**Kick-off: travelling gantry for assembling welded box beams**

Steelwork shops tack box beams by hand with wedges and chains. It is slow, and the webs end up out of square. We will build a gantry that travels along a beam on supports and squeezes its plates together, section by section, while a welder tacks them. Our buyers are integrators, who fit each machine into one customer's hall with their own erectors. Plan for 20 a year.

**Work**
- Sections of 300 to 1,500 mm, wide and high, up to 14 m long and 20 t.
- 15 t sideways on each web. 30 t downward at one point, or shared by two.
- Lift a sagging bottom plate from below, 2 t on each side.
- Also hold a single upright web of 12 mm or more.
- Press axes close at 25 mm/s or faster when worked alone; travel at 5 m/min or faster.
- About 20 clampings an hour, two shifts.
- The operator sets the supports to a new section without crane or power tools.

**Site**
- The neighbouring roller line carries beams with their underside at 1,000 mm.
- Floor 22 m long and 9 m wide, on a flat concrete slab. Drilling is allowed, pits are not.
- Nothing above 6.6 m, since the crane carries loads over the machine. The crane lifts 5 t, with its hook at 8.5 m.
- 380 V three-phase, 50 Hz, at most 15 kW. No cable or hose on the floor.
- Indoors, with weld spatter and grinding dust.
- Fitters must reach the equipment up high without a lift truck.

**Cost:** aim for a factory cost of 95,000 euros.

**Shop:** we weld, machine, cut gears, saw, fold, cut plate and paint. Foundries, forges, heat treaters, moulders, and hydraulic and drive suppliers are within a day's drive.

# The design

**Where 30 t goes**

1. **Move the press, not the beam.** Drawing a 14 m beam through a fixed press needs 28 m of floor, and we have 22. So a gantry travels 15.5 m over fixed trestles.

2. **Hook the gantry under its rails.** The press lifts with 294 kN, while the gantry weighs about 8.8 t (86 kN). Ballast would add at least 21 t. Instead, eight claws reach under solid 300 x 60 rail heads. The worst case is a press on the web of a 1,500 section, 750 off centre: 294 x 2,750/4,000 x 2,280/2,560 / 2 claws = 90 kN each. Below the head are a 120 x 140 box web and a grouted channel foot with M20 anchors every 400 mm, so no pit is needed. The left carriage is guided with 1.5 mm a side. The right one floats by 5.5 mm, because erectors will not lay 19 m of rail perfectly parallel.

3. **Put the rams in the crossbeam's middle.** A ram on the beam's front face would stand about 550 mm off centre and twist it with 294 x 0.55 = 162 kN m. Two box girders with a slot between them avoid that. With 294 kN in the middle of 4 m, bending is 294 kN m / 3.8 million mm³ = 77 MPa.

4. **Six columns.** A pusher beside a single column would twist it with 147 kN x 0.25 m = 37 kN m. A pair 700 mm apart lets the pusher work between them. Between rail head and crossbeam, 3.65 m apart, each 250 x 200 x 8 column sees about 73.5 x 3.65/4 = 67 kN m, or 136 MPa. A rear column on each side stands over the rear wheels, 2,560 behind the front ones.

**Reaching every section from 300 to 1,500**

5. **One arm lifts and presses.** Each ram carries an arm with a hook for the bottom plate. For the cover, a post rolls out under the arm's head. It reaches work tops down to 1,884 mm alone and 1,274 mm with an extension, so a 1,000 mm stroke is enough. Without the extension the arm would have to sink 584 mm further for a 300 section, and its foot is only 170 mm above the floor at full stroke.

6. **The ram guides its own arm.** The post stands 115 mm off the ram's axis: 294 x 0.115 = 34 kN m. A 140 mm rod, bored 75, sees 137 MPa in bending and 27 in compression. A solid 110 mm rod would see 290 MPa in all. A square bar inside stops turning. The 160 mm bore gives 301 kN at 150 bar, and its annulus pulls 70 kN.

7. **Pushers pass through the arms.** A 170 mm slot in each arm clears the 100 mm push head, so all four forces lie in one plane. A 110 mm bore gives 152 kN at 160 bar. At full reach 1,840 mm stands free; the 90 mm rod then buckles at 493 kN, and a 63 mm rod would at 118 kN. The tips open to 1,840 mm and close to 10.

**Trestles that stand beside the press**

8. **Strong outer rows.** Pressing 300 mm from an outer row puts 294 x 1,339/1,639 = 240 kN on it. End tubes with 12 mm walls carry a solid 60 x 150 bar or two thick channels. Over the 3,240 mm between legs, ignoring gussets, that gives about 265 and 315 MPa in S355. With gussets I estimate 280.

9. **Cranked fingers.** On each trestle a right- and left-hand Tr36 x 6 screw moves two fingers together. Six motor drives would cost more and need wiring on the floor.

**Drives, ways and oil**

10. **Travel.** Each rear wheel has a 0.75 kW brake motor, a 60:1 worm and a 68:19 gear train. That gives 5.1 N m x 60 x 0.62 x 3.58 x 0.95 / 0.145 m = 4.4 kN at 5.9 m/min. Starting should take about 1.5 kN, and the wheels grip with about 3. Even if the front wheels bore the whole gantry and 2 t on each hook, each bearing would carry 31 kN, a small part of a 60 mm spherical roller bearing's rating.

11. **Bronze on bright bar.** Rolling guides cost more and dislike spatter. One liner, 340 x 40 x 9.5, serves 32 places. The worst place is under a ram, where two of them carry 301 kN / 27,200 mm² = 11 MPa on average. The post's 115 mm offset makes that about four times as much at one end, but the saddle stands still then. Edge liners take shims, because a welded gap varies.

12. **One pump for eight cylinders.** 35 L/min at 160 bar is 9.3 kW, so an 11 kW motor fits the supply. The ram's areas differ 4.27 to 1, so a regulator feeds its rod end with only 8 L/min; otherwise the return flow would swamp the lines. Holding valves sit directly on rams and lifts, with no hose between.

13. **Nothing on the floor.** Power comes by an enclosed conductor rail in the left rail's groove. The power pack and cabinet hang behind the crossbeam. Cables run inside girder and columns, and hoses roll in loops. A deck at 3,420 mm with rails, caged ladder and gate serves them.

**Making 20 a year**

- Castings would not repay their patterns. Frames are sawn sections and cut plate, welded.
- The carriages' seats for the bearing housings are cut in line after welding.
- Wheels, axles and gears are turned from 42CrMo4. Axle journals are ground, and gears hobbed.
- Enclosures are folded 2 mm sheet.
- Bought: cylinders, valves, pump, gearmotors, bearings, lead screws, conductor rail, controls, scaffold tower.

**Erecting and servicing**

1. Lay, weld and anchor the rails; set on the carriages and bolt on the claws.
2. Anchor the trestles with their screws and fingers.
3. Set each column pair to a gauge, then ream and dowel.
4. Add side beams with deck, ladder and crossbeam.
5. Fit saddles, rams, arms and posts, then the pushers.
6. Hang power pack, cabinet and control box; pipe, wire, bleed and test.

A gearmotor lifts out through its carriage's hatch. The tank lid unbolts for cleaning.

**Check against the brief**

- Sections: met, by the reaches in 5 and 7.
- Length: met, 15.5 m of travel. The arms cannot go down within about 325 mm of a trestle row.
- 20 t on the supports: missed with a press beside the lighter middle row. That puts 294 x 573/865 = 195 kN on it, or about 450 MPa without gussets, so its tube and bar need thicker walls. An end that overhangs its last row loads it with over 294 kN when pressed, which has to be worked out. Then both are to be tested, as is the 240 kN row load.
- 15 t a side: not shown. 152 kN is 3% above 147, before seal friction; if the heads measure less, pump and relief valve must go above 160 bar. One pusher alone gets only 30 bar, to spare the fingers.
- 30 t down: the ram gives 301 kN against 294, before friction; its force and the anchors' hold in each slab are to be tested.
- 2 t lift: met, 70 kN of pull against 20 kN and the arm.
- Upright web: met, closing to 10 mm. The rams cannot press over an H's web.
- Closing speeds: met, ram 29 and pusher 48 mm/s. Two rams together halve theirs, and two pushers drop to 31 mm/s.
- Travel speed: met, 5.9 m/min; grip on dusty rails is to be tested.
- 20 clampings an hour: oil temperature to be tested. Missed on a 300 section, whose strokes, pair after pair, take 102 s for rams, 43 for pushers, 42 for shifts and 22 for lifts: 209 s before any travel or tacking, not 180 in all. How far each pair must draw back to clear section, fingers and trestles, and how the control learns each trestle's finger setting, has to be worked out, and the cycle timed again with travel and tacking.
- Two shifts: 16 hours make 320 clampings a day. The welds' fatigue life, with columns at 136 MPa and trestles at 280, has to be worked out before release.
- Setting by hand: met, but 300 to 1,500 takes 100 turns on each of six cranks. The 16 kg extensions are also fitted by hand.
- Work height: met, 1,000 mm.
- Space: met, 19.6 m long, 7.8 m wide, 5.97 m high.
- Crane: met, heaviest lift about 1.4 t with the rails laid piece by piece. The tallest, a lift cylinder with its rod in, reaches 7.3 m under the 8.5 m hook.
- Supply: met, 13 kW of 15: 11/0.9 = 12.2 for the pump motor and 0.3 for the 24 V. Clear floor: met along the travel, missed at the conductor rail's feed box. The rail's end stop closes the groove behind the box, and the isolator stands elsewhere in each hall, so the way of a duct between them has to be worked out.
- Dust: to be tested. Steel dust can short live parts in the cabinet, so its cover has no vents, and a split rubber grommet closes the duct in its back round all 14 cables. I estimate the heat at 45 W from power supply and controls, 25 from the switchgear and 15 from the inverter, averaged over its short runs. The 0.93 m² of free sheet sheds about 5.5 W/m² for each kelvin, so 85 W warm the cabinet by 17 K; that is to be measured in a hot hall.
- Spatter: open. The chromed rods have only plastic wipers, and need guards near the welder.
- Access: met for power pack and cabinet, by deck and ladder. Met by a scaffold tower for the cylinders that shift the rams sideways, which stand out beyond the crossbeam's ends, and for the rams' holding valves and stroke sensors, which come out below it. The tower has guardrails, is 750 mm wide, is put up by hand and comes with the machine. Between two trestles 1,470 mm are free, and arm and tower take 500 + 750 = 1,250. From its platform at 2,000 mm the highest of these parts, at 3,890, is 1,890 above the feet. The hall's isolator is locked off while the tower stands there. Before that, the arm is set down on timber 200 mm high, since only the oil behind a ram's holding valve and stroke sensor holds it up. The deck's rails are 1,100 mm high, since some sites will not accept 1,000. Knee rails at 590 leave gaps of 469 and 465 mm; at 470 the upper gap would be 585. The crossbeam guards the deck's front only up to 660 mm, so a rail at 1,100 closes it. The ladder has a cage, 690 mm wide inside, from 2,325 mm above the floor to 1,102 above the landing.
- Cost: not costed. Liners, cranks, stock sections and the single pump serve it.

The model below has neither the shorter strokes, the supply's duct, the stronger middle rows nor the rods' guards yet. All four hold up its release. The scaffold tower isn't in it either.

The control box hangs too high to work from the floor, so a pendant does the same jobs.

design.py (build123d, millimetres) builds the pieces and their assembly, and ends with product, the parts list, where each made piece names the folder of its shop programs. Its other words: bodies: what moves as one, the first standing still; joins: how the copies of a body hold; joints: a tree, each at 0 in the pose drawn; stops: copies that meet at the end of a range; loops: pins that close a linkage; couples: gears, screws, belts and cables; cables: drawn only; order: each copy with the way it comes from, and how far; show: about six seconds of the product at work; stands: false if it is held, hung or bolted down; mounted: what a wall, door or bench holds; carries: the load of its use; yearly: how many are made in a year; spec: the ratings, loads, sizes and flows of such a product; drives: what moves each axis; tools: tool points with their payload; tolerances: datums, sizes and fits that matter, by piece. Part 1 of 5:

FILE: design.py
"""Travelling gantry that presses the plates of a welded box beam together for tacking.

x runs across the rails, y along them, z up; the origin is on the floor under the rams.
The pushers hold the webs; the rams lift the bottom plate by their hooks, or press the cover over the webs by their posts.
The pushers close to 10, so they also hold a single upright web; the rams are not made to press over one.
Ratings: sections of 300 to 1500 and 20 t; 15 t at each pusher; 30 t at one ram, or shared by both.
Frame bolts are class 10.9 and the rams' screws 12.9. They and the cylinders' studs are set in thread locker.
Plates lie in their own XY plane and rise along z; sawn sections and turned pieces run along their own z.
"""

import math
from collections import defaultdict, namedtuple

from build123d import *


X, Y, Z = Vector(1, 0, 0), Vector(0, 1, 0), Vector(0, 0, 1)
SIDES = {"left": -1, "right": 1}
PITCH = {4: 0.7, 5: 0.8, 6: 1, 8: 1.25, 10: 1.5, 12: 1.75, 16: 2, 20: 2.5, 24: 3}  # ISO coarse threads
CLEAR = {4: 4.5, 5: 5.5, 6: 6.6, 8: 9, 10: 11, 12: 13.5, 16: 17.5, 20: 22}  # ISO 273 clearance holes
HEXAGON = {8: (13, 5.3), 10: (16, 6.4), 12: (18, 7.5), 16: (24, 10), 20: (30, 12.5)}  # across flats, head height
Section = namedtuple("Section", "w h wall")

# Rails: a solid head on a box web and a channel foot that is filled with grout
GAUGE = 4000
RAIL_W, RAIL_FLANGE = 300, 60
RAIL_FOOT = Section(RAIL_W, RAIL_FLANGE, 12)
RAIL_WEB = Section(120, 140, 10)  # built up from stock sections
RAIL_H = 2 * RAIL_FLANGE + RAIL_WEB.h
RAIL_L, RAIL_LENGTHS, RAIL_START, RAIL_END_T = 4800, 4, -10260, 10
ANCHOR_X, ANCHOR_PITCH = 100, 400  # holes for M20 floor anchors, which hold the rail down against the rams
TRAVEL = (-9500, 6000)
STOP = (85, RAIL_WEB.h, 20)  # end stop in the rail's inner groove
BUFFER_D, BUFFER_L, BUFFER_X, BUFFER_Z = 40, 30, 122, 176
CAM, CAM_Z, CAM_LEAD = (35, 25, 300), 183, 150  # the limit switches trip this far before the buffers
CONDUCTOR_W, CONDUCTOR_H, CONDUCTOR_WALL, CONDUCTOR_Z = 50, 60, 6, 132  # lies above the anchors' nuts
CONDUCTOR_SLOT, FEED_L = 10, 100  # narrower than a finger; the box where the supply comes in
POWER_D, LEAD_D = 14, 5  # supply cable and switch leads
HANGER_Z, HANGER_PITCH = 90, RAIL_L / 2
HANGERS = [HANGER_PITCH * (k + 0.5) for k in range(2 * RAIL_LENGTHS)]
# The PVC housing grows from one tight bolt. The others stand in slots, a quarter turn loose in thread locker.
FIXED_HANGER, HANGER_SLIDE = HANGERS[RAIL_LENGTHS], 20
COLLECTOR_Y, LIMIT_PITCH, LIMIT_WIRE_Y = 1000, 80, 13
TOW_PIN, TOW_FLOAT = 25, 10  # the collector rides in its housing, and the carriage may rise, sink or stray so far against it

# Trestles
TRESTLES, TRESTLE_PITCH, TRESTLE_Y = 6, 3400, -8990
TRESTLE_W, LEG_PITCH, WORK_Z = 3390, 865, 1000
LEG = Section(150, 75, 7)
LEG_X = TRESTLE_W / 2 - LEG.h
FOOT, FOOT_ANCHORS = (220, 200, 10), 84
FRAME, FRAME_X = Section(150, 150, 6), 1540
BAR, BAR_CAP_T = Section(60, 150, 8), 5
# The rams press beside a trestle, so its outer rows take up to 240 kN: thick end tubes, a solid edge bar and thick tracks bear that at 280 MPa or less.
END_TUBE, EDGE_LOAD = FRAME._replace(wall=12), 240000
END_CAP_T = 10  # the end tubes run over the legs, and caps close the frame's corners
LEDGE_T = 10
FRAME_Z = WORK_Z - BAR.h - FRAME.h
LEG_TOP = FRAME_Z - LEDGE_T
GUSSET_W, GUSSET_H, GUSSET_T, GUSSET_NOSE = 330, 420, 6, 10
TRACK, TRACK_SLOT = Section(150, 45, 12), 32  # the red centring bar: two channels, toes inward
TRACK_Y = LEG_PITCH - FRAME.w / 2 + 2 * FRAME.wall + TRACK.h + TRACK_SLOT / 2
TRACK_Z = WORK_Z - TRACK.w / 2
TRACK_IN = (2 * (TRACK.h - TRACK.wall) + TRACK_SLOT, TRACK.w - 2 * TRACK.wall)
END_BLOCK_T, END_BLOCK_SCREWS = 25, 70
FINGER_H, FINGER_BASE, FINGER_TIP, FINGER_T, FINGER_X = 595, 235, 145, 30, 735
SPINDLE_D, SPINDLE_LEAD, JOURNAL_D, SQUARE = 36, 6, 25, 14  # Tr36 x 6
NUT_W, NUT_L, NUT_X, CHEEK_T = 60, 73, 640, 25
SLIDER_L = NUT_L + 1 + 2 * CHEEK_T
NUT_SEAT, NUT_SEAT_BOLTS, NUT_SEAT_PLAY = (SLIDER_L - 2 * CHEEK_T, 90, 20), 68, 0.5
NUT_SEAT_Z = -(NUT_W + NUT_SEAT[2]) / 2 - NUT_SEAT_PLAY
BOSS_D, BOSS_L = 50, 356  # the plain middle of the spindle stops the fingers
BUSH_D, BUSH_L, BUSH_FLANGE, BUSH_FLANGE_T = 28, 16.5, 35, 1.5
FINGER_RANGE = (BOSS_L / 2 - NUT_X + SLIDER_L / 2, TRESTLE_W / 2 - END_BLOCK_T - FINGER_X)
CRANK_R, CRANK_W, CRANK_T, CRANK_X = 250, 40, 10, TRESTLE_W / 2 + 10
HANDLE_D, HANDLE_L, HANDLE_PIN = 25, 90, 10  # revolving handle M10
FRICTION_D, FRICTION_SQUEEZE = 40, 2  # a rubber ring behind the crank keeps it where it is left

# End carriages
CARRIAGE_W, CARRIAGE_Y, CARRIAGE_Z = 250, (-520, 2520), (275, 700)
SIDE_T, TOP_T, WEB_T = 20, 25, 10
CARRIAGE_L, CARRIAGE_MID = CARRIAGE_Y[1] - CARRIAGE_Y[0], sum(CARRIAGE_Y) / 2
CARRIAGE_IN = CARRIAGE_W - 2 * SIDE_T
SIDE_H = CARRIAGE_Z[1] - CARRIAGE_Z[0] - TOP_T
DIAPHRAGM_Y, DUCT_D, DUCT_Z = (-110, 1250), 80, 580  # the first backs the front claws
HATCH, HATCH_Y, HATCH_COVER, HATCH_SCREWS = (CARRIAGE_IN, 550), 1725, (CARRIAGE_W, 620, 4), (180, 586)  # the gearmotor lifts out through it
WHEEL_D, WHEEL_W, WHEEL_Y = 290, 90, (-280, 2280)
AXLE_Z = RAIL_H + WHEEL_D / 2
SEAT_D, COLLAR_D, PRESS = 65, 80, 0.04
BEARING_D, BEARING_OD, BEARING_W, BEARING_X = 60, 110, 34, 97  # sealed spherical roller bearing 2212
HOUSING_D, HOUSING_T, END_FLOAT, COVER_BOSS = 130, 20, 0.5, (110, 8)
DRIVE_COVER, IDLE_COVER = (240, 200, 6), (196, 168, 4)  # diameter, bolt circle, bolts
AXLE_KEY, AXLE_KEY_DEPTH = (18, 11), 7  # DIN 6885
WHEEL_KEY_L, GEAR_KEY_L = 70, 45
MODULE, GEAR_W, GEAR_HUB, BACKLASH = 4, 44, 4, 0.3
GEAR_TEETH, IDLER_TEETH, PINION_TEETH, WORM_RATIO = 68, 45, 19, 60
GEAR_X = WHEEL_W / 2 + GEAR_HUB
IDLER_Y = WHEEL_Y[1] - MODULE * (GEAR_TEETH + IDLER_TEETH) / 2
PINION_Y = IDLER_Y - MODULE * (IDLER_TEETH + PINION_TEETH) / 2
PIN_WASHER, PINION_WASHER = (13, 40, 6), (10.5, 40, 3)  # bore, diameter, thickness
PIN_D, PIN_JOURNAL, PIN_END, IDLER_BUSH_D, IDLER_L, IDLER_HUB = 40, 30, 24, 38, 55, 60
OUTPUT_D, OUTPUT_KEY, OUTPUT_KEY_DEPTH = 28, (8, 7), 4  # DIN 6885
REDUCER_FLANGE, REDUCER_BOLTS, REDUCER_BOX, WORM_CENTRES, WORM_Z = (160, 16), 130, (172, 205, 112), 75, 91  # size 075
MOTOR_D, MOTOR_X, MOTOR_L, BRAKE_L, MOTOR_BOX = 156, 130, 190, 100, (98, 124)  # IEC 80
CLAW_L, CLAW_T, CLAW_TOP, CLAW_NOTCH = 460, 30, 380, 230  # guides on the rail head, and takes up to 90 kN from the rams
CLAW_LIP, CLAW_GAP = (60, 25), 3  # hooks under the rail head
CLAW_BLOCK, CLAW_BLOCK_Y, CLAW_BOLTS, CLAW_BOLT_Z = (100, CLAW_TOP - CARRIAGE_Z[0], 32), 180, 50, 297
CLAW_SHIM = {"left": 4, "right": 8}  # picked at erection: the left carriage is guided with 1.5 a side, and the right one floats by 5.5
CLAW_X = CARRIAGE_W / 2 + CLAW_BLOCK[2] + CLAW_SHIM["left"]
CLAW_Z = RAIL_H - RAIL_FLANGE - CLAW_GAP - CLAW_LIP[1]
TOW_PLATE, TOW_BLOCK_Y, SUPPLY_Z = (240, 230, 8), 60, 450
TOW_PIN_L = TOW_PLATE[2] + 2 * TOW_FLOAT + 2
SWEEPER, SWEEPER_BOLTS, SWEEPER_Z, SWEEPER_GAP = (230, 90, 8), 170, 330, 5  # clears the rail ahead of the wheels
LINER_L, LINER_W, LINER_T, LINER_SCREWS, LINER_SINK, LINER_LEAD = 340, 40, 9.5, 260, 1, 3  # leaves 1 of play on the ways
GROOVE_W, GROOVE_L, GROOVE_DEPTH, GREASE_D = 6, 200, 1.5, 5  # fed from a nipple behind the liner
# The ways are bright bar, so their thickness holds; the gap between two of them is as welded. The edge liners are shimmed by 0 to 4 a side to its narrowest place.
LINER_SHIM = 2
CSK_HEAD = 17.92  # ISO 10642 M8

# Columns, side beams, deck and handrail
COLUMN, COLUMN_L, COLUMN_Y = Section(250, 200, 8), 2585, (-350, 350, 2250)
FLANGE, FLANGE_BOLTS, PAD_T = (300, 320, 25), (170, 260), 30
COLUMN_Z = CARRIAGE_Z[1] + FLANGE[2]
RIB = (55, 120, 10)
GUIDE, GUIDE_L, GUIDE_Z = (40, 50), 1650, 790
DOWEL_D, DOWEL_L, DOWELS = 12, 50, [(-45, -130), (45, 130)]  # each pair of columns is set to a gauge between its guide bars, then dowelled
STATION, STATION_BASE, STATION_WALL, STATION_SCREWS, STATION_ENTRY, STATION_Z = (68, 68, 53), 27, 2.5, (40, 54), 20, 1400  # stop button behind each middle column
PENDANT, PENDANT_Z, PENDANT_D, PENDANT_ENTRY_Z = (80, 260, 60), 1130, 8, 1315  # hangs by its magnet under the left stop button
SIDE_BEAM, SIDE_BEAM_Y = Section(200, 300, 10), (-500, 2500)
BULKHEAD_Y = 400  # a plate across the side beam keeps it square under the pushers' load
SIDE_BEAM_Z = COLUMN_Z + COLUMN_L + FLANGE[2] + PAD_T
SEAT, SEAT_BOLTS = (340, 150, 35), (270, 80)  # carries the crossbeam on the side beam
DECK_Y, DECK_Z, DECK_T, JOIST = (420, 2420), 3420, 4, Section(60, 150, 3)  # the floor lies low in its frame, which is the toe board
BEARER, BEARER_PITCH, BEARERS = Section(60, 40, 3), 525, 6
DECK_W, KERB_Z = GAUGE - SIDE_BEAM.w, DECK_Z - DECK_T - BEARER.h + JOIST.h
HANDRAIL, HANDRAIL_X, HANDRAIL_H, KNEE_H = Section(30, 30, 3), 1840, 1100, 590  # every gap stays under 500
FRONT_POST_X = -445  # between cabinet and valve bank
POST_Y = (DECK_Y[0] + JOIST.w / 2, sum(DECK_Y) / 2, DECK_Y[1] - JOIST.w / 2)

# Ladder beside the right rear column, with a landing on the side beam and a self-closing gate in the handrail
STILE, STILE_R, STILE_Z, HANDHOLD_H, HANDHOLD_W = Section(40, 40, 3), 120, 260, 1260, 360
LADDER_X, LADDER_Y, RUNG_L, RUNG_PITCH, RUNGS = 2290, 2155, 400, 280, 12
LANDING, LANDING_BOLTS, LANDING_Z = (LADDER_X - STILE.w / 2 - DECK_W / 2, 540, 8), (100, 300), SIDE_BEAM_Z + SIDE_BEAM.h
STAY, STAY_T, STAY_R, STAY_BOLT, STAY_Z = (LADDER_X + STILE.w / 2 - (GAUGE + CARRIAGE_W) / 2, 70, 50), 8, 12, 45, 620
CAGE, CAGE_R, HOOP, HOOP_Z, HOOP_PITCH, HOOPS = (715, 700), 80, (50, 6), 2325, 800, 4  # depth from the stiles' middle, and width; the top hoop ends 1100 above the landing
CAGE_STRAP, CAGE_STRAP_X = (40, 5), (300, 590)
GATE_POST_Y, GATE_HINGE, GATE_GAP = 1905, 36, 10
GATE_L, GATE_H = POST_Y[2] - GATE_POST_Y - HANDRAIL.w - GATE_HINGE - GATE_GAP, HANDRAIL_H - KNEE_H + HANDRAIL.h / 2

# Crossbeam: two box girders, whose top flanges reach into the slot between them as ways
BEAM_L, BEAM_D, BEAM_H, BEAM_END_T = 4400, 760, 380, 20
BEAM_Z = SIDE_BEAM_Z + SIDE_BEAM.h + SEAT[2]
BEAM_TOP, BEAM_MID = BEAM_Z + BEAM_H, BEAM_Z + BEAM_H / 2
CHORD_T, WAY_Y, SLOT_Y, INNER_WEB_Y = 30, 175, 220, 230
GIRDER_OUT = BEAM_D / 2 - WEB_T
GIRDER_MID = (INNER_WEB_Y + WEB_T + GIRDER_OUT) / 2
GIRDER_RIBS = (-1700, -600, 600, 1700)
BRIDGE_W = 220
HOSE_LEDGE, HOSE_LEDGE_X, HOSE_LEDGE_L = (80, 8), 400, 1300  # the rams' hose loops roll on these

# Rams and their arms
RAM_X, SHIFT_Y, GUIDE_PLAY = 690, 50, 1
SHIFT_RANGE, PRESS_RANGE = (-440, 600), (-370, 630)  # outward, downward; spread, the hooks pass the fingers of a 1500 section by 65
SADDLE, SADDLE_BODY, KEEPER = (400, 460, 25), (400, 2 * (WAY_Y - LINER_T - LINER_SHIM) - GUIDE_PLAY, CHORD_T + 2 * LINER_T + GUIDE_PLAY), (400, 2 * SLOT_Y - 6, 40)
SADDLE_Z, SADDLE_BOLTS, EDGE_THREAD = BEAM_TOP + LINER_T, (330, 240), 14
KEEPER_Z = SADDLE_Z - SADDLE_BODY[2] - KEEPER[2]
LUG_W, LUG_T, LUG_BELOW, LUG_X = 200, 25, 50, 160
RAM_FLANGE_D, RAM_FLANGE_T, RAM_FLANGE_BOLTS = 285, 60, 220
# The rod ends in a keyed spigot that squares the arm. Eight M20 draw the flange on with 1500 kN, which the post's 34 kN m do not open.
SPIGOT_D, SPIGOT_L, SPIGOT_KEY, SPIGOT_KEY_DEPTH = 50, 34, (14, 9), 5.5  # DIN 6885
ROD_BOLTS, ROD_THREAD, FLANGE_RECESS = 100, 38, (136, 22)
ARM_TOP, ARM_H, ARM_D, ARM_SLOT, ARM_T, ARM_CAP_T = 3150, 2350, 500, 170, 8, 25
ARM_BACK, ARM_FACE, ARM_TIP = -210, -10, 240  # from the ram's axis, toward the work
HEAD_TIP_H, HEAD_H, THROAT_R = 100, 225, 30
HOOK_H, HOOK_T, STRIP_INSET, STRIP_R = 180, 20, 6, 12
STRIP_W = (ARM_D - ARM_SLOT) / 2 - 2 * ARM_T

# Press posts
# Each is stowed in its arm's slot, and rolls out under the head to press. It is set from the floor with the ram right down: one hand pulls the cord, the other the handle.
# Its nose presses sections over 900 high. For lower ones the ram lowers the nose into an extension of 16 kg that stands on the work, and a knob screw keeps that on.
PRESS_POST, PRESS_POST_L, PRESS_POST_X = Section(120, 100, 10), 480, (-90, 115)  # from the ram's axis: stowed, at work
RUNNER, RUNNER_RAIL, RUNNER_RAIL_L = (200, ARM_SLOT - 2, 25), (25, 20), 440
RUNNER_Z = -ARM_CAP_T - GUIDE_PLAY - RUNNER[2]  # under load it rises off its rollers, and bears on the cap
ROLLER_D, ROLLER_W, ROLLER_STUD, ROLLER_X, ROLLER_Y = 22, 12, (10, 20), 82, 64  # cam followers
ROLLER_Z = ROLLER_D / 2 - GUIDE_PLAY
NOSE_D, NOSE_L, NOSE_FLANGE, NOSE_SCREW_Z = 82, 80, (160, 25), 45
EXTENSION, EXTENSION_L, SHOE_T = Section(100, 100, 8), 670, 20
GRIP_D, GRIP_W, GRIP_OUT, GRIP_R, GRIP_Z = 12, 150, 55, 20, 400
PLUNGER_D, PLUNGER_THREAD, PLUNGER_PIN, PLUNGER_TRAVEL, PLUNGER_AT, PLUNGER_WASHER = 16, 26, 8, 8, (-82, 15), (17, 30, 3)  # index plunger M16 x 1.5
PLUNGER_KNOB, CORD_D, CORD_AT, CORD_L, PULL_D = 37, 4, (-30, 64), 450, 25  # its cord runs through the nose's flange
REST, REST_L, REST_Y = Section(120, 120, 6), 120, 750  # the extension waits in this socket on the carriage, over a switch

# Side pushers
PUSH_Z, PUSH_TIP = 1305, 320
LIFT_RANGE, PUSH_RANGE = (-200, 800), (-600, 315)  # upward, inward
LIFT_CLEAR = 400  # lifted so far, a pusher clears the raised hook and the fingers
GUIDE_Y = COLUMN_Y[1] - COLUMN.h / 2 - GUIDE[1]
SLIDE = (2 * (GUIDE_Y - LINER_T - LINER_SHIM) - GUIDE_PLAY, 570, 60)
GIB_W, GIB_T, GIB_BOLT_Y, GIB_BOLT_PITCH = 82, 25, 174, 100
GIB_Y = GUIDE_Y + LINER_W - GIB_W / 2
PUSH_HEAD_D, PUSH_HEAD_L, STUD_D = 100, 200, 24

# Flanged hydraulic cylinders. back, nose and reach run from the flange's seat to the barrel's end, the gland's face and the rod's shoulder, and port to the middle of the two ports.
Cylinder_ = namedtuple("Cylinder_", "bore rod tube flange flange_t circle bolts bolt back nose head head_l inward outward reach stud stud_l port")
RAM = Cylinder_(160, 140, 185, 340, 35, 290, 8, 20, 1855, 510, 240, 260, -PRESS_RANGE[0], PRESS_RANGE[1], SADDLE_Z + SADDLE[2] - ARM_TOP - RAM_FLANGE_T, SPIGOT_D, SPIGOT_L, 357)
SHIFT = Cylinder_(50, 36, 65, 180, 20, 140, 4, 12, 1680, 120, 90, 120, SHIFT_RANGE[1], -SHIFT_RANGE[0], BEAM_L / 2 + BEAM_END_T - RAM_X - LUG_X - LUG_T, STUD_D, LUG_T, 65)
LIFT = Cylinder_(50, 32, 62, 180, 20, 140, 4, 12, 1490, 160, 90, 160, LIFT_RANGE[1], -LIFT_RANGE[0], BEAM_TOP - PUSH_Z - SLIDE[1] / 2, STUD_D, 36, 95)
PUSH = Cylinder_(110, 90, 125, 310, 25, 240, 6, 16, 1430, 185, 150, 185, -PUSH_RANGE[0], PUSH_RANGE[1], GAUGE / 2 + SLIDE[2] / 2 - PUSH_TIP - PUSH_HEAD_L, STUD_D, 36, 130)
GLAND_COLLAR, PORT_D, PORT_PITCH, GUIDE_BAR, ROD_BORE = 15, 14, 40, 50, 75
OilLine = namedtuple("OilLine", "d port depth")  # outside of tube and hose; diameter and depth of the port
SMALL_LINE = OilLine(14, PORT_D, 12)  # M14 x 1.5
CAP_LINE = OilLine(20, 20.96, 14)  # ISO 1179 G1/2, for the cap ends of rams and pushers
RETURN_LINE = OilLine(28, 33.25, 18)  # ISO 1179 G1, from the manifold to the filter
HOLDER, HOLDER_SCREWS, HOLDER_CLAMP, HOLDER_FLAT = (60, 90, 45), (30, 70), 36, 7  # load-holding valve on a flat of the head
GAUGER_D, GAUGER_L, GAUGER_THREAD = 24, 45, 10  # stroke sensor in the head; it reads a code on the rod
PROBE_D, PROBE_L, PROBE_GAP, PROBE_BORE, GAUGER_SPOT = 10, 24, 1, 10.5, 36  # its port is bored through barrel and gland together, on the oil side of their seals
SENSOR_D, SENSOR_L, SENSOR_GAP, SOCKET_L = 18, 74, 4, 10  # inductive switch M18 x 1, set to half its range
LIMIT_REACH = CLAW_X + TOW_PLATE[2] - RAIL_WEB.w / 2 - CAM[0] - SENSOR_GAP
REST_REACH = TOP_T - SENSOR_GAP
REST_SINK = 44  # a countersink keeps the plate's own steel away from the sunken switch's face

# Power pack on the back of the crossbeam
TANK_X, TANK_L, TANK_D, TANK_H, TANK_T, TANK_R, TANK_Z = 440, 700, 720, 316, 4, 6, 3720
TANK_END, LID_T, PUMP_RING, EAR, EAR_BOLTS = (TANK_D + 20, 360), 8, (336, 25), (80, 340, 10), 280
TANK_Y, PUMP_Z = BEAM_D / 2 + TANK_END[0] / 2, TANK_Z + 160
PUMP_FLANGE, PUMP_BOLTS, PUMP_SPIGOT, PUMP_MOTOR, PUMP_L = (350, 15), 300, 250, (310, 490), 310  # IEC 160M B5
PUMP_X = TANK_X + TANK_L + WEB_T + PUMP_RING[1]
O_RING, O_RING_GROOVE = (260, 5), (6.6, 3.9)  # bore, cord; width, depth: squeezed by 22%
MOTOR_SHAFT, PUMP_SHAFT, COUPLING = (42, 110, 12), (22, 60, 6), (80, -150, -45)  # diameter, length, key; diameter, from, to
TANK_PORT, UNION_THREAD, FEED_D = (-60, 110), 24, 16
TANK_MOUTH, LID, LID_BOLTS, GASKET_T, GASKET_SET = (590, 610), (680, 700), (640, 660), 3, 0.5  # the lid comes off for piping and cleaning
LID_Z = TANK_Z + TANK_H + WEB_T + GASKET_T - GASKET_SET
DRAIN_AT, DRAIN_THREAD, DRAIN_SEAL = (0, -144), 18, (18.7, 26, 1.5)
FILLER_AT, FILTER_AT, LEVEL_AT, FILLER_THREAD = (100, 200), (-200, 60), (100, -200), 36
FILTER_D, FILTER_L, FILTER_H, FILTER_FLANGE, FILTER_CUT, FILTER_BOLTS = 124, 245, 100, (142, 9), 130, 175  # tank-top return filter, size 180
FILTER_PORT, FILTER_REACH, FILTER_PORT_Z = 41.91, 95, 42  # ISO 1179 G1 1/4
BANK, BANK_Z, BANK_BOLTS, VALVE_PITCH, VALVES = (680, 120, 90), 3860, (640, 80), 66, 8
VALVE_SCREWS, VALVE_W, VALVE_H, VALVE_CLAMP, SANDWICH_H = (31, 40.5), 46, 42, 30, 40  # ISO 4401-03
JUNCTION, FEED_X, GAUGE_X = (540, 90, 60), 300, 290
PORT_ROWS, WIRE_PASS = (25, 65), 30  # from the manifold's back
RETURN_X, RETURN_ROW = 270, 30  # its union clears the girder and the unions beside it
HOSE_X = [VALVE_PITCH * (k - (VALVES - 1) / 2) for k in range(VALVES)]
STATIONS = dict(zip(("press", "push", "lift", "shift"), HOSE_X[VALVES // 2 :]))  # from the middle, to both sides
CYLINDERS = {"press": RAM, "push": PUSH, "lift": LIFT, "shift": SHIFT}
STACKS = {"press": ["Flow regulator"], "push": ["Check valve", "Flow regulator"], "lift": ["Throttle valve"], "shift": ["Check valve", "Throttle valve"]}  # under each solenoid valve
VALVE_WIRE, PUMP_WIRE, RAM_WIRE, BUS_WIRE = (-200, 3770), (1365, 3895), (360, 3805), (1830, 3850)  # x, z of the cable holes in the rear girder

# Control box and cabinet
SHEET, SHEET_R, RIM, COVER_INSET = 2, 2, 60, 35
DESK, DESK_X, DESK_Y, DESK_Z = (760, 600, 230), -1970, -1090, 2260
BRACKET, BRACKET_Z = Section(80, 80, 4), 1800
BRACKET_ROOT, BRACKET_ROOT_BOLTS, BRACKET_TOP, BRACKET_TOP_BOLTS, WIRE_HOLE = (150, 150, 10), 115, (220, 160, 8), (170, 110), 40
POST_AT_Y = DESK_Y + DESK[2] / 2
BRACKET_L = COLUMN_Y[0] - COLUMN.h / 2 - BRACKET_ROOT[2] - POST_AT_Y - BRACKET.w / 2
BRACKET_POST_Z = BRACKET_Z - BRACKET.h / 2 - 10
CLINCH_HOLE, CLINCH_D, CLINCH_H = 5.4, 7.9, 3  # self-clinching nut M4
BUTTON_THREAD, BUTTON_HOLE = 22, 22.3  # IEC 60947-5-1
STOP_AT, START_AT, KNOB_AT = [(-180, 130), (180, 130)], [(-180, 17), (180, 17)], (0, 35)
JOG_AT = [(65 * (k - 3.5), row) for row in (-75, -182) for k in range(8)]
DISPLAY, DISPLAY_AT, DISPLAY_CUT, DISPLAY_SCREWS = (170, 80, 6), (0, 130), (136, 60), 154
CABINET, CABINET_X, CABINET_Z, CABINET_BOLTS, CABINET_DUCT = (900, 340, 250), -1000, 3895, (700, 180), (-370, 0)
EARTH_AT, COVER_EARTH_AT, TAG_L, TAG_T = (-86, -110), (20, -90), 18, 1  # x, z from the cabinet's middle
DIN_W, DIN_H, DIN_L, DIN_SCREWS = 35, 7.5, 620, 600  # EN 60715 top-hat rail
BREAKER, STARTER, INVERTER, SUPPLY = (54, 90, 75), (55, 150, 100), (110, 180, 160), (60, 125, 115)
SAFETY_RELAY, PLC, TERMINALS, REMOTE_IO = (23, 100, 115), (140, 100, 75), (70, 55, 45), (140, 100, 60)
DEVICES = {"Power supply": SUPPLY, "Controller": PLC, "Safety relay": SAFETY_RELAY, "Inverter": INVERTER, "Terminals": TERMINALS, "Branch breaker": BREAKER, "Main switch": BREAKER, "Pump starter": STARTER}
DEVICE_START, DEVICE_GAP, SWITCH_HANDLE = DIN_L / 2 - 20, 2, 64  # the main switch is worked and locked from outside
SWITCH_X = DEVICE_START - sum(size[0] + DEVICE_GAP for size in list(DEVICES.values())[:-2]) - BREAKER[0] / 2


# ---------------------------------------------------------------- features


def grid(w, h):
    return [(i * w / 2, j * h / 2) for i in (-1, 1) for j in (-1, 1)]


def pair(w, v=0):
    return [(-w / 2, v), (w / 2, v)]


def ring(d, count):
    """Places on a bolt circle, half a step off its axes."""
    return [(d / 2 * math.cos(a), d / 2 * math.sin(a)) for a in (math.tau * (k + 0.5) / count for k in range(count))]


def moved(spots, u=0, v=0):
    return [(a + u, b + v) for a, b in spots]


def slab(w, h, t, at=(0, 0), z=0, corner=0, mode=Mode.ADD):
    with BuildSketch(Plane.XY.offset(z)) as outline:
        with Locations(at):
            RectangleRounded(w, h, corner) if corner else Rectangle(w, h)
    extrude(outline.sketch, t, mode=mode)


def disc(d, z0, z1, at=(0, 0), plane=Plane.XY, mode=Mode.ADD):
    with BuildSketch(plane.offset(z0)) as outline:
        with Locations(at):
            Circle(d / 2)
    extrude(outline.sketch, z1 - z0, mode=mode)


def profile(corners, t):
    """A plate of any outline; a third number rounds that corner."""
    with BuildSketch() as outline:
        Polygon(*[c[:2] for c in corners], align=None)
        for u, v, radius in [c for c in corners if len(c) == 3]:
            fillet(outline.vertices().sort_by_distance((u, v, 0))[0], radius)
    extrude(outline.sketch, t, dir=Z)


def holes(d, spots, plane=Plane.XY, depth=100):
    with BuildSketch(plane) as circles:
        with Locations(*spots):
            Circle(d / 2)
    extrude(circles.sketch, depth, mode=Mode.SUBTRACT)


def blind_thread(d, depth, spots, plane):
    """Tapped so deep; the tap drill goes three pitches further."""
    core, bottom = d - PITCH[d], depth + 3 * PITCH[d]
    holes(d, spots, plane, depth)
    holes(core, spots, plane, bottom)
    for spot in spots:
        with Locations(plane.location * Pos(*spot, bottom)):
            Cone(core / 2, 0, 0.3 * core, align=(Align.CENTER, Align.CENTER, Align.MIN), mode=Mode.SUBTRACT)


def wall_x(x):
    """A wall square to x, to be drilled inward; places on it are (y, z) at -x and (-y, z) at +x."""
    return Plane((x, 0, 0), x_dir=Y if x < 0 else -Y, z_dir=X if x < 0 else -X)


def wall_y(y):
    """A wall square to y, to be drilled inward; places on it are (x, z) at +y and (-x, z) at -y."""
    return Plane((0, y, 0), x_dir=X if y > 0 else -X, z_dir=-Y if y > 0 else Y)


def box_tube(section, length):
    with BuildSketch() as outline:
        RectangleRounded(section.w, section.h, 2 * section.wall)
        RectangleRounded(section.w - 2 * section.wall, section.h - 2 * section.wall, section.wall, mode=Mode.SUBTRACT)
    extrude(outline.sketch, length)


def channel(section, length):
    """Back on the axis, toes toward +y."""
    slab(section.w, section.h, length, (0, section.h / 2))
    slab(section.w - 2 * section.wall, section.h, length, (0, section.h / 2 + section.wall), mode=Mode.SUBTRACT)


def hexagon(across, height, z=0, mode=Mode.ADD):
    with BuildSketch(Plane.XY.offset(z)) as outline:
        RegularPolygon(across / 2, 6, major_radius=False)
    extrude(outline.sketch, height, mode=mode)


def socket(across, top, depth):
    hexagon(across, depth, top - depth, Mode.SUBTRACT)


def turned(outline, mode=Mode.ADD):
    with BuildSketch(Plane.XZ) as half:
        Polygon(*outline, align=None)
    revolve(half.sketch, Axis.Z, mode=mode)


def folded(line, t, radius, width):
    """A strip bent along a centre line in XY, so wide along z."""
    with BuildLine() as path:
        FilletPolyline(*line, radius=radius + t / 2)
    with BuildSketch(Plane(line[0], x_dir=Z, z_dir=path.wire() % 0)) as cut:
        Rectangle(width, t, align=(Align.MIN, Align.CENTER))
    sweep(cut.sketch, path.wire())


def keyway(bore, key, depth, length):
    slab(hub_keyway(bore, key, depth), key[0], length, (hub_keyway(bore, key, depth) / 2, 0), mode=Mode.SUBTRACT)


def hub_keyway(bore, key, depth):
    """From the axis to the keyway's floor in the hub."""
    return bore / 2 + key[1] - depth + 0.4


def teeth(count, z):
    """Cuts the involute gaps of a spur gear into its blank; one tooth lies on +x."""
    pitch_r, angle = MODULE * count / 2, math.radians(20)
    base, root, tip = pitch_r * math.cos(angle), pitch_r - 1.25 * MODULE, pitch_r + 1.1 * MODULE
    involute = lambda r: math.tan(a := math.acos(min(base / r, 1))) - a
    half_gap = lambda r: (math.pi * MODULE / 2 + BACKLASH) / (2 * pitch_r) - involute(pitch_r) + involute(r)
    low = max(base, root + 0.3 * MODULE)
    flank = [(r * math.cos(half_gap(r)), r * math.sin(half_gap(r))) for r in (low + (tip - low) * (k / 6) ** 1.5 for k in range(7))]
    with BuildLine(mode=Mode.PRIVATE) as gap:
        Spline(*flank)
        foot = ThreePointArc(flank[0], (root + 0.125 * MODULE, 0.45 * MODULE), (root, 0.22 * MODULE))  # as the hob leaves it
        Line((root, 0), foot @ 1)
        Line(flank[-1], (tip, 0))
        mirror(about=Plane.XZ)
    outline = Face(gap.wire())
    gaps = [Solid.extrude(place * outline, Z * GEAR_W) for place in (Pos(0, 0, z) * Rot(0, 0, (k + 0.5) * 360 / count) for k in range(count))]
    add(gaps, mode=Mode.SUBTRACT)


# ---------------------------------------------------------------- rails


def make_rail_foot():
    with BuildPart() as foot:
        channel(RAIL_FOOT, RAIL_L)
        anchors = [spot for k in range(RAIL_L // ANCHOR_PITCH) for spot in pair(2 * ANCHOR_X, (k + 0.5) * ANCHOR_PITCH)]
        holes(CLEAR[20], anchors, wall_y(RAIL_FOOT.wall), RAIL_FOOT.wall)
    return foot.part


def make_rail_web():
    with BuildPart() as web:
        box_tube(RAIL_WEB, RAIL_L)
        holes(8, [(HANGER_Z - RAIL_H / 2, along) for along in HANGERS[:2]], wall_x(-RAIL_WEB.w / 2), RAIL_WEB.wall)
    return web.part


def make_rail_head():
    with BuildPart() as head:
        slab(RAIL_W, RAIL_FLANGE, RAIL_L)
    return head.part


def make_rail_end():
    with BuildPart() as end:
        slab(RAIL_W, RAIL_H, RAIL_END_T)
        for side in (-1, 1):
            slab(RAIL_W, RAIL_WEB.h, RAIL_END_T, (side * (RAIL_W + RAIL_WEB.w) / 2, 0), corner=5, mode=Mode.SUBTRACT)
    return end.part


def make_rail_stop():
    with BuildPart() as stop:
        slab(*STOP)
        holes(8, [(BUFFER_X - (RAIL_WEB.w + STOP[0]) / 2, BUFFER_Z - RAIL_H / 2)])
    return stop.part


def make_buffer():
    with BuildPart() as buffer:
        disc(BUFFER_D, 0, BUFFER_L)
        fillet(buffer.edges().sort_by(Axis.Z)[-1], 4)
        disc(8, -STOP[2], 0)
    return buffer.part


def make_limit_cam():
    with BuildPart() as cam:
        slab(*CAM)
    return cam.part


def make_conductor_housing():
    """Its back lies on x = 0, and the slot for the collector faces +x."""
    start, length, down = HANGERS[0] - 100, HANGERS[-1] - HANGERS[0] + 200, CONDUCTOR_Z - HANGER_Z
    with BuildPart() as housing:
        slab(CONDUCTOR_W, CONDUCTOR_H, CONDUCTOR_WALL + length + FEED_L, (CONDUCTOR_W / 2, 0), start - CONDUCTOR_WALL)  # with end cap and feed box
        slab(CONDUCTOR_WALL, down + 10, length, (CONDUCTOR_WALL / 2, (down + 10) / 2), start)  # fixing fin
        holes(POWER_D, [(CONDUCTOR_W / 2, 0)], Plane.XY.offset(start + length + FEED_L / 2))
        slab(CONDUCTOR_W - 2 * CONDUCTOR_WALL, CONDUCTOR_H - 2 * CONDUCTOR_WALL, length, (CONDUCTOR_W / 2, 0), start, mode=Mode.SUBTRACT)
        slab(CONDUCTOR_W / 2, CONDUCTOR_SLOT, length, (CONDUCTOR_W, 0), start, mode=Mode.SUBTRACT)
        holes(CLEAR[8], [(down, FIXED_HANGER)], Plane.YZ, CONDUCTOR_WALL)
        with BuildSketch(Plane.YZ), Locations(*[(down, along) for along in HANGERS if along != FIXED_HANGER]):
            SlotCenterToCenter(2 * HANGER_SLIDE, CLEAR[8], rotation=90)
        extrude(amount=CONDUCTOR_WALL, mode=Mode.SUBTRACT)
    return housing.part


def make_conductor_bar():
    with BuildPart() as bar:
        slab(2, 8, HANGERS[-1] - HANGERS[0], (1, 0), HANGERS[0])
    return bar.part


def make_collector():
    """Its cable leaves through the hollow pin by which it is towed."""
    out = CLAW_X - RAIL_WEB.w / 2 - TOW_FLOAT
    with BuildPart() as collector:
        slab(CONDUCTOR_W - 2 * CONDUCTOR_WALL - 2.5, CONDUCTOR_H - 2 * CONDUCTOR_WALL - 1, 160, (CONDUCTOR_W / 2 + 0.85, 0), -80)
        slab(out - CONDUCTOR_W / 2, CONDUCTOR_SLOT - 2, 90, ((out + CONDUCTOR_W / 2) / 2, 0), -45)
        slab(35, 40, 90, (out - 17.5, 0), -45)  # terminal box
        disc(TOW_PIN, out, out + TOW_PIN_L, plane=Plane.YZ)
        disc(POWER_D, out, out + TOW_PIN_L, plane=Plane.YZ, mode=Mode.SUBTRACT)
    return collector.part


# ---------------------------------------------------------------- trestles


def make_trestle_foot():
    with BuildPart() as foot:
        slab(*FOOT)
        holes(CLEAR[20], pair(FOOT_ANCHORS))
    return foot.part


def make_trestle_leg():
    with BuildPart() as leg:
        channel(LEG, LEG_TOP - FOOT[2])
    return leg.part


def make_trestle_ledge():
    with BuildPart() as ledge:
        slab(2 * LEG.h + 80, 2 * LEG_PITCH + LEG.w, LEDGE_T)
    return ledge.part


def make_side_gusset():
    with BuildPart() as gusset:
        profile([(0, 0), (GUSSET_W, 0), (GUSSET_W, -GUSSET_NOSE), (GUSSET_NOSE, -GUSSET_H), (0, -GUSSET_H)], GUSSET_T)
    return gusset.part


def make_cross_gusset():
    """It starts at the leg's web, and steps up past the ledge to the cross tube."""
    deep = LEG.h - LEG.wall
    step = LEG_X - LEG.wall - (FRAME_X - FRAME.w / 2) + 6
    with BuildPart() as gusset:
        profile([(0, 0), (step, 0), (step, LEDGE_T), (deep + GUSSET_W, LEDGE_T), (deep + GUSSET_W, 0), (deep, -GUSSET_H), (0, -GUSSET_H)], GUSSET_T)
    return gusset.part


def make_side_tube():
    with BuildPart() as tube:
        box_tube(FRAME, LEG_PITCH - FRAME.w)
    return tube.part


def make_end_tube():
    with BuildPart() as tube:
        box_tube(END_TUBE, 2 * (FRAME_X - END_CAP_T) + FRAME.w)
    return tube.part


def make_end_tube_cap():
    with BuildPart() as cap:
        slab(END_TUBE.w, END_TUBE.h, END_CAP_T, corner=2 * END_TUBE.wall)
    return cap.part


def make_middle_tube():
    with BuildPart() as tube:
        box_tube(FRAME, 2 * FRAME_X + FRAME.w)
    return tube.part


def make_edge_bar():
    with BuildPart() as bar:
        slab(BAR.w, BAR.h, TRESTLE_W)
    return bar.part


def make_work_bar():
    with BuildPart() as bar:
        box_tube(BAR, TRESTLE_W - 2 * BAR_CAP_T)
    return bar.part


def make_work_bar_cap():
    with BuildPart() as cap:
        slab(BAR.w - 4, BAR.h - 4, BAR_CAP_T, corner=2 * BAR.wall - 2)
    return cap.part


def make_track():
    with BuildPart() as track:
        channel(TRACK, TRESTLE_W)
        spots = moved(grid(END_BLOCK_SCREWS, TRESTLE_W - END_BLOCK_T), v=TRESTLE_W / 2)
        holes(CLEAR[10], spots, wall_y(TRACK.wall), TRACK.wall)
    return track.part


def make_end_block():
    """Takes the spindle's thrust into both tracks; it also spaces them while they are welded."""
    with BuildPart() as block:
        slab(TRACK_IN[1] - 2, TRACK_IN[0], END_BLOCK_T, corner=3)
        holes(BUSH_D, [(0, 0)])
        for side in (-1, 1):
            blind_thread(10, 18, pair(END_BLOCK_SCREWS, END_BLOCK_T / 2), wall_y(side * TRACK_IN[0] / 2))
    return block.part


def make_spindle_bush():
    with BuildPart() as bush:
        disc(BUSH_FLANGE, 0, BUSH_FLANGE_T)
        disc(BUSH_D + 0.04, BUSH_FLANGE_T - BUSH_L, 0)
        disc(JOURNAL_D + 0.06, -BUSH_L, BUSH_L, mode=Mode.SUBTRACT)
    return bush.part


def make_spindle():
    shoulder = TRESTLE_W / 2 - END_BLOCK_T - BUSH_FLANGE_T - 0.2
    with BuildPart() as spindle:
        disc(SPINDLE_D, -shoulder, shoulder)
        disc(BOSS_D, -BOSS_L / 2, BOSS_L / 2)
        disc(JOURNAL_D - 0.03, -TRESTLE_W / 2, CRANK_X)
        slab(SQUARE, SQUARE, CRANK_T - 1, z=CRANK_X)
        disc(12, CRANK_X, CRANK_X + CRANK_T + 16)
    return spindle.part


def make_spindle_nut():
    with BuildPart() as nut:
        slab(NUT_W, NUT_W, NUT_L, z=-NUT_L / 2)
        disc(SPINDLE_D + 0.1, -NUT_L, NUT_L, mode=Mode.SUBTRACT)
    return nut.part


def make_finger():
    """The origin is on the spindle, in the middle of the nut; +x is outward."""
    out, level, tail = FINGER_X - NUT_X, TRACK.w / 2 + 3, NUT_W / 2 + 1.5
    half = SLIDER_L / 2 + 10
    with BuildPart() as finger:
        profile([(-half, tail), (out, tail), (out, level + FINGER_H, 5), (out - FINGER_TIP, level + FINGER_H, 5),
                 (out - FINGER_BASE, level), (-half, level)], FINGER_T)
    return finger.part


def make_finger_cheek():
    """Slides in the tracks; it is notched for the finger, and drops over the spindle."""
    with BuildPart() as cheek:
        slab(TRACK_IN[0] - 1, TRACK_IN[1] - 1, CHEEK_T, (0, -0.4), corner=4)
        slab(FINGER_T + 0.4, TRACK.w, CHEEK_T, (0, NUT_W / 2 + 1.5 + TRACK.w / 2), mode=Mode.SUBTRACT)
        holes(SPINDLE_D + 2, [(0, 0)])
        slab(SPINDLE_D + 2, TRACK.w, CHEEK_T, (0, -TRACK.w / 2), mode=Mode.SUBTRACT)
        holes(CLEAR[8], pair(NUT_SEAT_BOLTS, NUT_SEAT_Z))
    return cheek.part


def make_nut_seat():
    """Closes the slider under the nut, so that the nut cannot turn and the spindle cannot sag; it also spaces the cheeks while they are welded."""
    with BuildPart() as seat:
        slab(*NUT_SEAT, corner=3)
        for side in (-1, 1):
            blind_thread(8, 18, pair(NUT_SEAT_BOLTS, NUT_SEAT[2] / 2), wall_x(side * NUT_SEAT[0] / 2))
    return seat.part


def make_crank():
    with BuildPart() as crank:
        with BuildSketch():
            SlotCenterPoint((CRANK_R / 2, 0), (0, 0), CRANK_W)
            Rectangle(SQUARE + 0.3, SQUARE + 0.3, mode=Mode.SUBTRACT)
        extrude(amount=CRANK_T)
        holes(HANDLE_PIN, [(CRANK_R, 0)])
    return crank.part


def make_friction_ring():
    with BuildPart() as friction:
        disc(FRICTION_D, 0, CRANK_X - TRESTLE_W / 2 + FRICTION_SQUEEZE)
        holes(JOURNAL_D, [(0, 0)])
    return friction.part


def make_handle_pin():
    with BuildPart() as pin:
        disc(HANDLE_PIN, -CRANK_T, HANDLE_L - 5)
        disc(16, 0, 3)
        disc(15, HANDLE_L - 8, HANDLE_L - 2)
        socket(6, HANDLE_L - 2, 5)
    return pin.part


def make_crank_handle():
    with BuildPart() as handle:
        disc(HANDLE_D, 3.3, HANDLE_L)
        fillet(handle.edges().sort_by(Axis.Z)[-1], 4)
        holes(HANDLE_PIN + 0.2, [(0, 0)])
        disc(15.5, HANDLE_L - 8.3, HANDLE_L, mode=Mode.SUBTRACT)
    return handle.part


# ---------------------------------------------------------------- end carriages

WHEEL_BORE, WHEEL_EDGE = SEAT_D / 2, 3
WHEEL_OUTLINE = [(WHEEL_BORE + 1, 0), (WHEEL_D / 2 - WHEEL_EDGE, 0), (WHEEL_D / 2, WHEEL_EDGE), (WHEEL_D / 2, WHEEL_W - WHEEL_EDGE),
                 (WHEEL_D / 2 - WHEEL_EDGE, WHEEL_W), (WHEEL_BORE + 1, WHEEL_W), (WHEEL_BORE, WHEEL_W - 1), (WHEEL_BORE, 1)]
AXLE_END, AXLE_JOURNAL, AXLE_SEAT = BEARING_X + BEARING_W, (BEARING_D + 0.02) / 2, (SEAT_D + PRESS) / 2  # journals m6
AXLE_OUTLINE = [(0, -AXLE_END), (AXLE_JOURNAL - 1, -AXLE_END), (AXLE_JOURNAL, 1 - AXLE_END), (AXLE_JOURNAL, -BEARING_X), (COLLAR_D / 2, -BEARING_X),
                (COLLAR_D / 2, -WHEEL_W / 2), (AXLE_SEAT, -WHEEL_W / 2), (AXLE_SEAT, BEARING_X - 2), (AXLE_SEAT - 1, BEARING_X - 1),
                (AXLE_JOURNAL, BEARING_X - 1), (AXLE_JOURNAL, AXLE_END - 1), (AXLE_JOURNAL - 1, AXLE_END), (0, AXLE_END)]
SPACER_L = BEARING_X - WHEEL_W / 2
AXLE_KEYS = [(0, WHEEL_KEY_L), (WHEEL_W / 2 + SPACER_L / 2 - 1, GEAR_KEY_L)]  # middle, length
SPACER_OUTLINE = [(SEAT_D / 2 + 0.6, 0), (COLLAR_D / 2, 0), (COLLAR_D / 2, SPACER_L), (SEAT_D / 2 + 0.6, SPACER_L), (SEAT_D / 2 + 0.1, SPACER_L - 0.5), (SEAT_D / 2 + 0.1, 0.5)]
PIN_SHOULDER, PIN_FACE = GEAR_X - 0.4, CARRIAGE_IN / 2
PIN_OUTLINE = [(0, -CARRIAGE_W / 2), (PIN_D / 2 - 1, -CARRIAGE_W / 2), (PIN_D / 2 - 0.02, 1 - CARRIAGE_W / 2), (PIN_D / 2 - 0.02, PIN_SHOULDER), (PIN_JOURNAL / 2 - 0.02, PIN_SHOULDER),
               (PIN_JOURNAL / 2 - 0.02, PIN_FACE - 0.5), (PIN_JOURNAL / 2 - 0.5, PIN_FACE), (PIN_END / 2 - 0.02, PIN_FACE), (PIN_END / 2 - 0.02, CARRIAGE_W / 2 - 2), (PIN_END / 2 - 1, CARRIAGE_W / 2 - 1), (0, CARRIAGE_W / 2 - 1)]
PIN_THREAD = 26


def gear_outline(count, bore, hub, below, above):
    """The blank of a spur gear, with a hub that stands so far below and above its teeth."""
    tip, top = MODULE * (count + 2) / 2, below + GEAR_W + above
    lower = [(hub / 2, 0), (hub / 2, below)] if below else []
    upper = [(hub / 2, top - above), (hub / 2, top)] if above else []
    return [(bore / 2 + 1, 0), *lower, (tip, below), (tip, below + GEAR_W), *upper, (bore / 2 + 1, top), (bore / 2, top - 1), (bore / 2, 1)]


GEAR_OUTLINE = gear_outline(GEAR_TEETH, SEAT_D, COLLAR_D + 2, GEAR_HUB, GEAR_HUB)
IDLER_OUTLINE = gear_outline(IDLER_TEETH, IDLER_BUSH_D, IDLER_HUB, 0, IDLER_L - GEAR_W)
PINION_OUTLINE = gear_outline(PINION_TEETH, OUTPUT_D, 0, 0, 0)

def housing_outline(cover):
    """The flange's seat is z = 0; the bearing goes in from below, and its outer ring stops on a shoulder. The drive cover has a raised middle."""
    mouth, floor, seat, spigot = BEARING_X - CARRIAGE_W / 2, AXLE_END + END_FLOAT - CARRIAGE_W / 2, BEARING_OD / 2 + 0.01, HOUSING_D / 2 - 0.05
    boss, top = COVER_BOSS[0] / 2, HOUSING_T + COVER_BOSS[1]
    middle = [(boss, HOUSING_T), (boss, top - 2), (boss - 2, top), (0, top)] if cover is DRIVE_COVER else [(0, HOUSING_T)]
    return [(seat + 1, mouth), (spigot - 1, mouth), (spigot, mouth + 1), (spigot, 0), (cover[0] / 2, 0), (cover[0] / 2, HOUSING_T - 3), (cover[0] / 2 - 3, HOUSING_T),
            *middle, (0, floor + 4), (seat - 7, floor + 4), (seat - 7, floor), (seat, floor), (seat, mouth + 1)]


def carriage_side(pin_hole):
    """The origin is level with the axles, at the carriage's middle."""
    slab(CARRIAGE_L - 2 * WEB_T, SIDE_H, SIDE_T, (0, CARRIAGE_Z[0] + SIDE_H / 2 - AXLE_Z))
    for y, cover in zip(WHEEL_Y, (IDLE_COVER, DRIVE_COVER)):
        holes(HOUSING_D, [(y - CARRIAGE_MID, 0)])
        holes(12, moved([(v, u) for u, v in ring(*cover[1:])], y - CARRIAGE_MID))
    holes(pin_hole, [(IDLER_Y - CARRIAGE_MID, 0)])


def make_gear_side():
    """The right carriage's outer side, which steadies the ladder."""
    with BuildPart() as side:
        carriage_side(PIN_END)
        holes(10, moved(pair(RUNG_L + 2 * (STILE.h + STAY_BOLT)), LADDER_Y - CARRIAGE_MID, STAY_Z - AXLE_Z))
    return side.part


def make_supply_side():
    """The left carriage's inner side, which lets in the supply."""
    with BuildPart() as side:
        carriage_side(PIN_END)
        holes(WIRE_HOLE, [(COLLECTOR_Y - CARRIAGE_MID, SUPPLY_Z - AXLE_Z)])
    return side.part


def make_motor_side():
    with BuildPart() as side:
        carriage_side(PIN_D)
        holes(CLEAR[10], moved(ring(REDUCER_BOLTS, 4), PINION_Y - CARRIAGE_MID))
    return side.part


def make_carriage_top():
    with BuildPart() as top:
        slab(CARRIAGE_W, CARRIAGE_L, TOP_T)
        slab(*HATCH, TOP_T, (0, HATCH_Y - CARRIAGE_MID), corner=10, mode=Mode.SUBTRACT)
        holes(8, moved(grid(*HATCH_SCREWS), v=HATCH_Y - CARRIAGE_MID))
        holes(20, [spot for y in COLUMN_Y for spot in moved(grid(*FLANGE_BOLTS), v=y - CARRIAGE_MID)])
        holes(DOWEL_D, [(u, y - v - CARRIAGE_MID) for y in COLUMN_Y for u, v in DOWELS])
        holes(DUCT_D, [(0, COLUMN_Y[1] - CARRIAGE_MID)])
        with Locations((0, REST_Y - CARRIAGE_MID, TOP_T)):
            CounterSinkHole(SENSOR_D / 2, REST_SINK / 2, TOP_T, 90)
    return top.part


def make_carriage_end():
    with BuildPart() as end:
        slab(CARRIAGE_W, SIDE_H, WEB_T)
        holes(10, pair(SWEEPER_BOLTS, SWEEPER_Z - CARRIAGE_Z[0] - SIDE_H / 2))
    return end.part


def make_rail_sweeper():
    """The origin is level with its bolts."""
    with BuildPart() as sweeper:
        slab(*SWEEPER, (0, RAIL_H + SWEEPER_GAP + SWEEPER[1] / 2 - SWEEPER_Z), corner=8)
        holes(CLEAR[10], pair(SWEEPER_BOLTS))
    return sweeper.part


def make_extension_rest():
    with BuildPart() as rest:
        box_tube(REST, REST_L)
    return rest.part


def make_carriage_diaphragm():
    with BuildPart() as diaphragm:
        slab(CARRIAGE_IN, SIDE_H, WEB_T)
        holes(DUCT_D, [(0, DUCT_Z - CARRIAGE_Z[0] - SIDE_H / 2)])
    return diaphragm.part


def make_hatch_cover():
    with BuildPart() as cover:
        slab(*HATCH_COVER, corner=15)
        holes(CLEAR[8], grid(*HATCH_SCREWS))
    return cover.part


def make_wheel():
    with BuildPart() as wheel:
        turned(WHEEL_OUTLINE)
        keyway(SEAT_D, AXLE_KEY, AXLE_KEY_DEPTH, WHEEL_W)
    return wheel.part


def make_axle():
    with BuildPart() as axle:
        turned(AXLE_OUTLINE)
        with BuildSketch(Plane.YZ.offset(SEAT_D / 2 - AXLE_KEY_DEPTH)):
            for middle, length in AXLE_KEYS:
                with Locations((0, middle)):
                    SlotOverall(length, AXLE_KEY[0], rotation=90)
        extrude(amount=AXLE_KEY[1], mode=Mode.SUBTRACT)
    return axle.part


def make_key(length):
    with BuildPart() as key:
        with BuildSketch(Plane.YZ.offset(SEAT_D / 2 - AXLE_KEY_DEPTH)):
            SlotOverall(length - 0.2, AXLE_KEY[0] + 0.03, rotation=90)
        extrude(amount=AXLE_KEY[1])
    return key.part


def make_axle_spacer():
    with BuildPart() as spacer:
        turned(SPACER_OUTLINE)
    return spacer.part


def make_bearing_inner():
    with BuildPart() as inner:
        disc(84, 0, BEARING_W)
        disc(98, 4, BEARING_W - 4)  # the two rows of rollers
        holes(BEARING_D, [(0, 0)])
    return inner.part


def make_bearing_outer():
    with BuildPart() as outer:
        disc(BEARING_OD, 0, BEARING_W)
        disc(98.06, 3.95, BEARING_W - 3.95, mode=Mode.SUBTRACT)
        holes(85, [(0, 0)])  # its two lip seals
    return outer.part


def make_drive_housing():
    with BuildPart() as housing:
        turned(housing_outline(DRIVE_COVER))
        holes(CLEAR[12], ring(*DRIVE_COVER[1:]))
    return housing.part


def make_idle_housing():
    with BuildPart() as housing:
        turned(housing_outline(IDLE_COVER))
        holes(CLEAR[12], ring(*IDLE_COVER[1:]))
    return housing.part


def make_axle_gear():
    with BuildPart() as gear:
        turned(GEAR_OUTLINE)
        keyway(SEAT_D, AXLE_KEY, AXLE_KEY_DEPTH, SPACER_L)
        teeth(GEAR_TEETH, GEAR_HUB)
    return gear.part


def make_idler_gear():
    with BuildPart() as gear:
        turned(IDLER_OUTLINE)
        teeth(IDLER_TEETH, 0)
    return gear.part


def make_pinion():
    with BuildPart() as gear:
        turned(PINION_OUTLINE)
        keyway(OUTPUT_D, OUTPUT_KEY, OUTPUT_KEY_DEPTH, GEAR_W)
        teeth(PINION_TEETH, 0)
    return gear.part


def make_idler_pin():
    with BuildPart() as pin:
        turned(PIN_OUTLINE)
        blind_thread(12, PIN_THREAD, [(0, 0)], Plane((0, 0, CARRIAGE_W / 2 - 1), z_dir=-Z))
    return pin.part


def make_idler_bush():
    with BuildPart() as bush:
        disc(IDLER_BUSH_D + 0.05, 0, IDLER_L)
        holes(PIN_JOURNAL + 0.03, [(0, 0)])
    return bush.part


# The gearmotor's mounting face is z = 0, its output shaft points to +z, and its motor lies along -x.
WORM = Plane((0, WORM_CENTRES, WORM_Z), x_dir=Y, z_dir=-X)
OUTPUT_SHOULDER = CARRIAGE_IN / 2 + GEAR_X
MOTOR_END = MOTOR_X + MOTOR_L


def make_gearmotor_case():
    with BuildPart() as case:
        slab(*REDUCER_BOX, (0, (REDUCER_BOX[1] - REDUCER_BOX[0]) / 2), WORM_Z - REDUCER_BOX[2] / 2, corner=20)
        disc(110, 0, WORM_Z)
        disc(REDUCER_FLANGE[0], 0, REDUCER_FLANGE[1])
        disc(80, 0, MOTOR_X, plane=WORM)
        disc(120, MOTOR_X - 12, MOTOR_X, plane=WORM)  # IEC 80 B14
        holes(10, ring(REDUCER_BOLTS, 4), depth=REDUCER_FLANGE[1])
        disc(130, WORM_Z - 30, WORM_Z + 30, mode=Mode.SUBTRACT)
        disc(35.06, 20, 200, mode=Mode.SUBTRACT)
        disc(44, -45, 45, plane=WORM, mode=Mode.SUBTRACT)
        disc(20.06, -72, MOTOR_X, plane=WORM, mode=Mode.SUBTRACT)
    return case.part


def make_gearmotor_stator():
    with BuildPart() as stator:
        disc(120, MOTOR_X, MOTOR_X + 25, plane=WORM)
        with BuildSketch(WORM.offset(MOTOR_X + 25)):
            Circle(0.44 * MOTOR_D)
            with PolarLocations(0.45 * MOTOR_D, 16):
                Rectangle(0.1 * MOTOR_D, 4)
        extrude(amount=MOTOR_L - 25)
        slab(MOTOR_BOX[0], MOTOR_BOX[1] - 50, MOTOR_BOX[0], (-MOTOR_X - MOTOR_L / 2, WORM_CENTRES + 25 + MOTOR_BOX[1] / 2), WORM_Z - MOTOR_BOX[0] / 2)
        disc(76, MOTOR_X + 30, MOTOR_END - 20, plane=WORM, mode=Mode.SUBTRACT)
        disc(20.06, MOTOR_X, MOTOR_END, plane=WORM, mode=Mode.SUBTRACT)
    return stator.part


def make_gearmotor_brake():
    """Spring-applied disc brake under the fan cowl."""
    with BuildPart() as brake:
        disc(MOTOR_D, MOTOR_END, MOTOR_END + BRAKE_L, plane=WORM)
        disc(92, MOTOR_END + 9.7, MOTOR_END + 20.3, plane=WORM, mode=Mode.SUBTRACT)
        disc(MOTOR_D - 6, MOTOR_END + 60, MOTOR_END + BRAKE_L - 3, plane=WORM, mode=Mode.SUBTRACT)
        disc(21, MOTOR_END, MOTOR_END + 60, plane=WORM, mode=Mode.SUBTRACT)
        holes(24, ring(90, 8), WORM.offset(MOTOR_END + BRAKE_L - 3))
    return brake.part


def make_gearmotor_rotor():
    with BuildPart() as rotor:
        disc(20, -71.9, MOTOR_END + 90, plane=WORM)
        disc(32, -35, 35, plane=WORM)  # worm
        disc(75, MOTOR_X + 40, MOTOR_END - 30, plane=WORM)
        disc(90, MOTOR_END + 10, MOTOR_END + 20, plane=WORM)  # brake disc
        disc(120, MOTOR_END + 70, MOTOR_END + 90, plane=WORM)  # fan
    return rotor.part
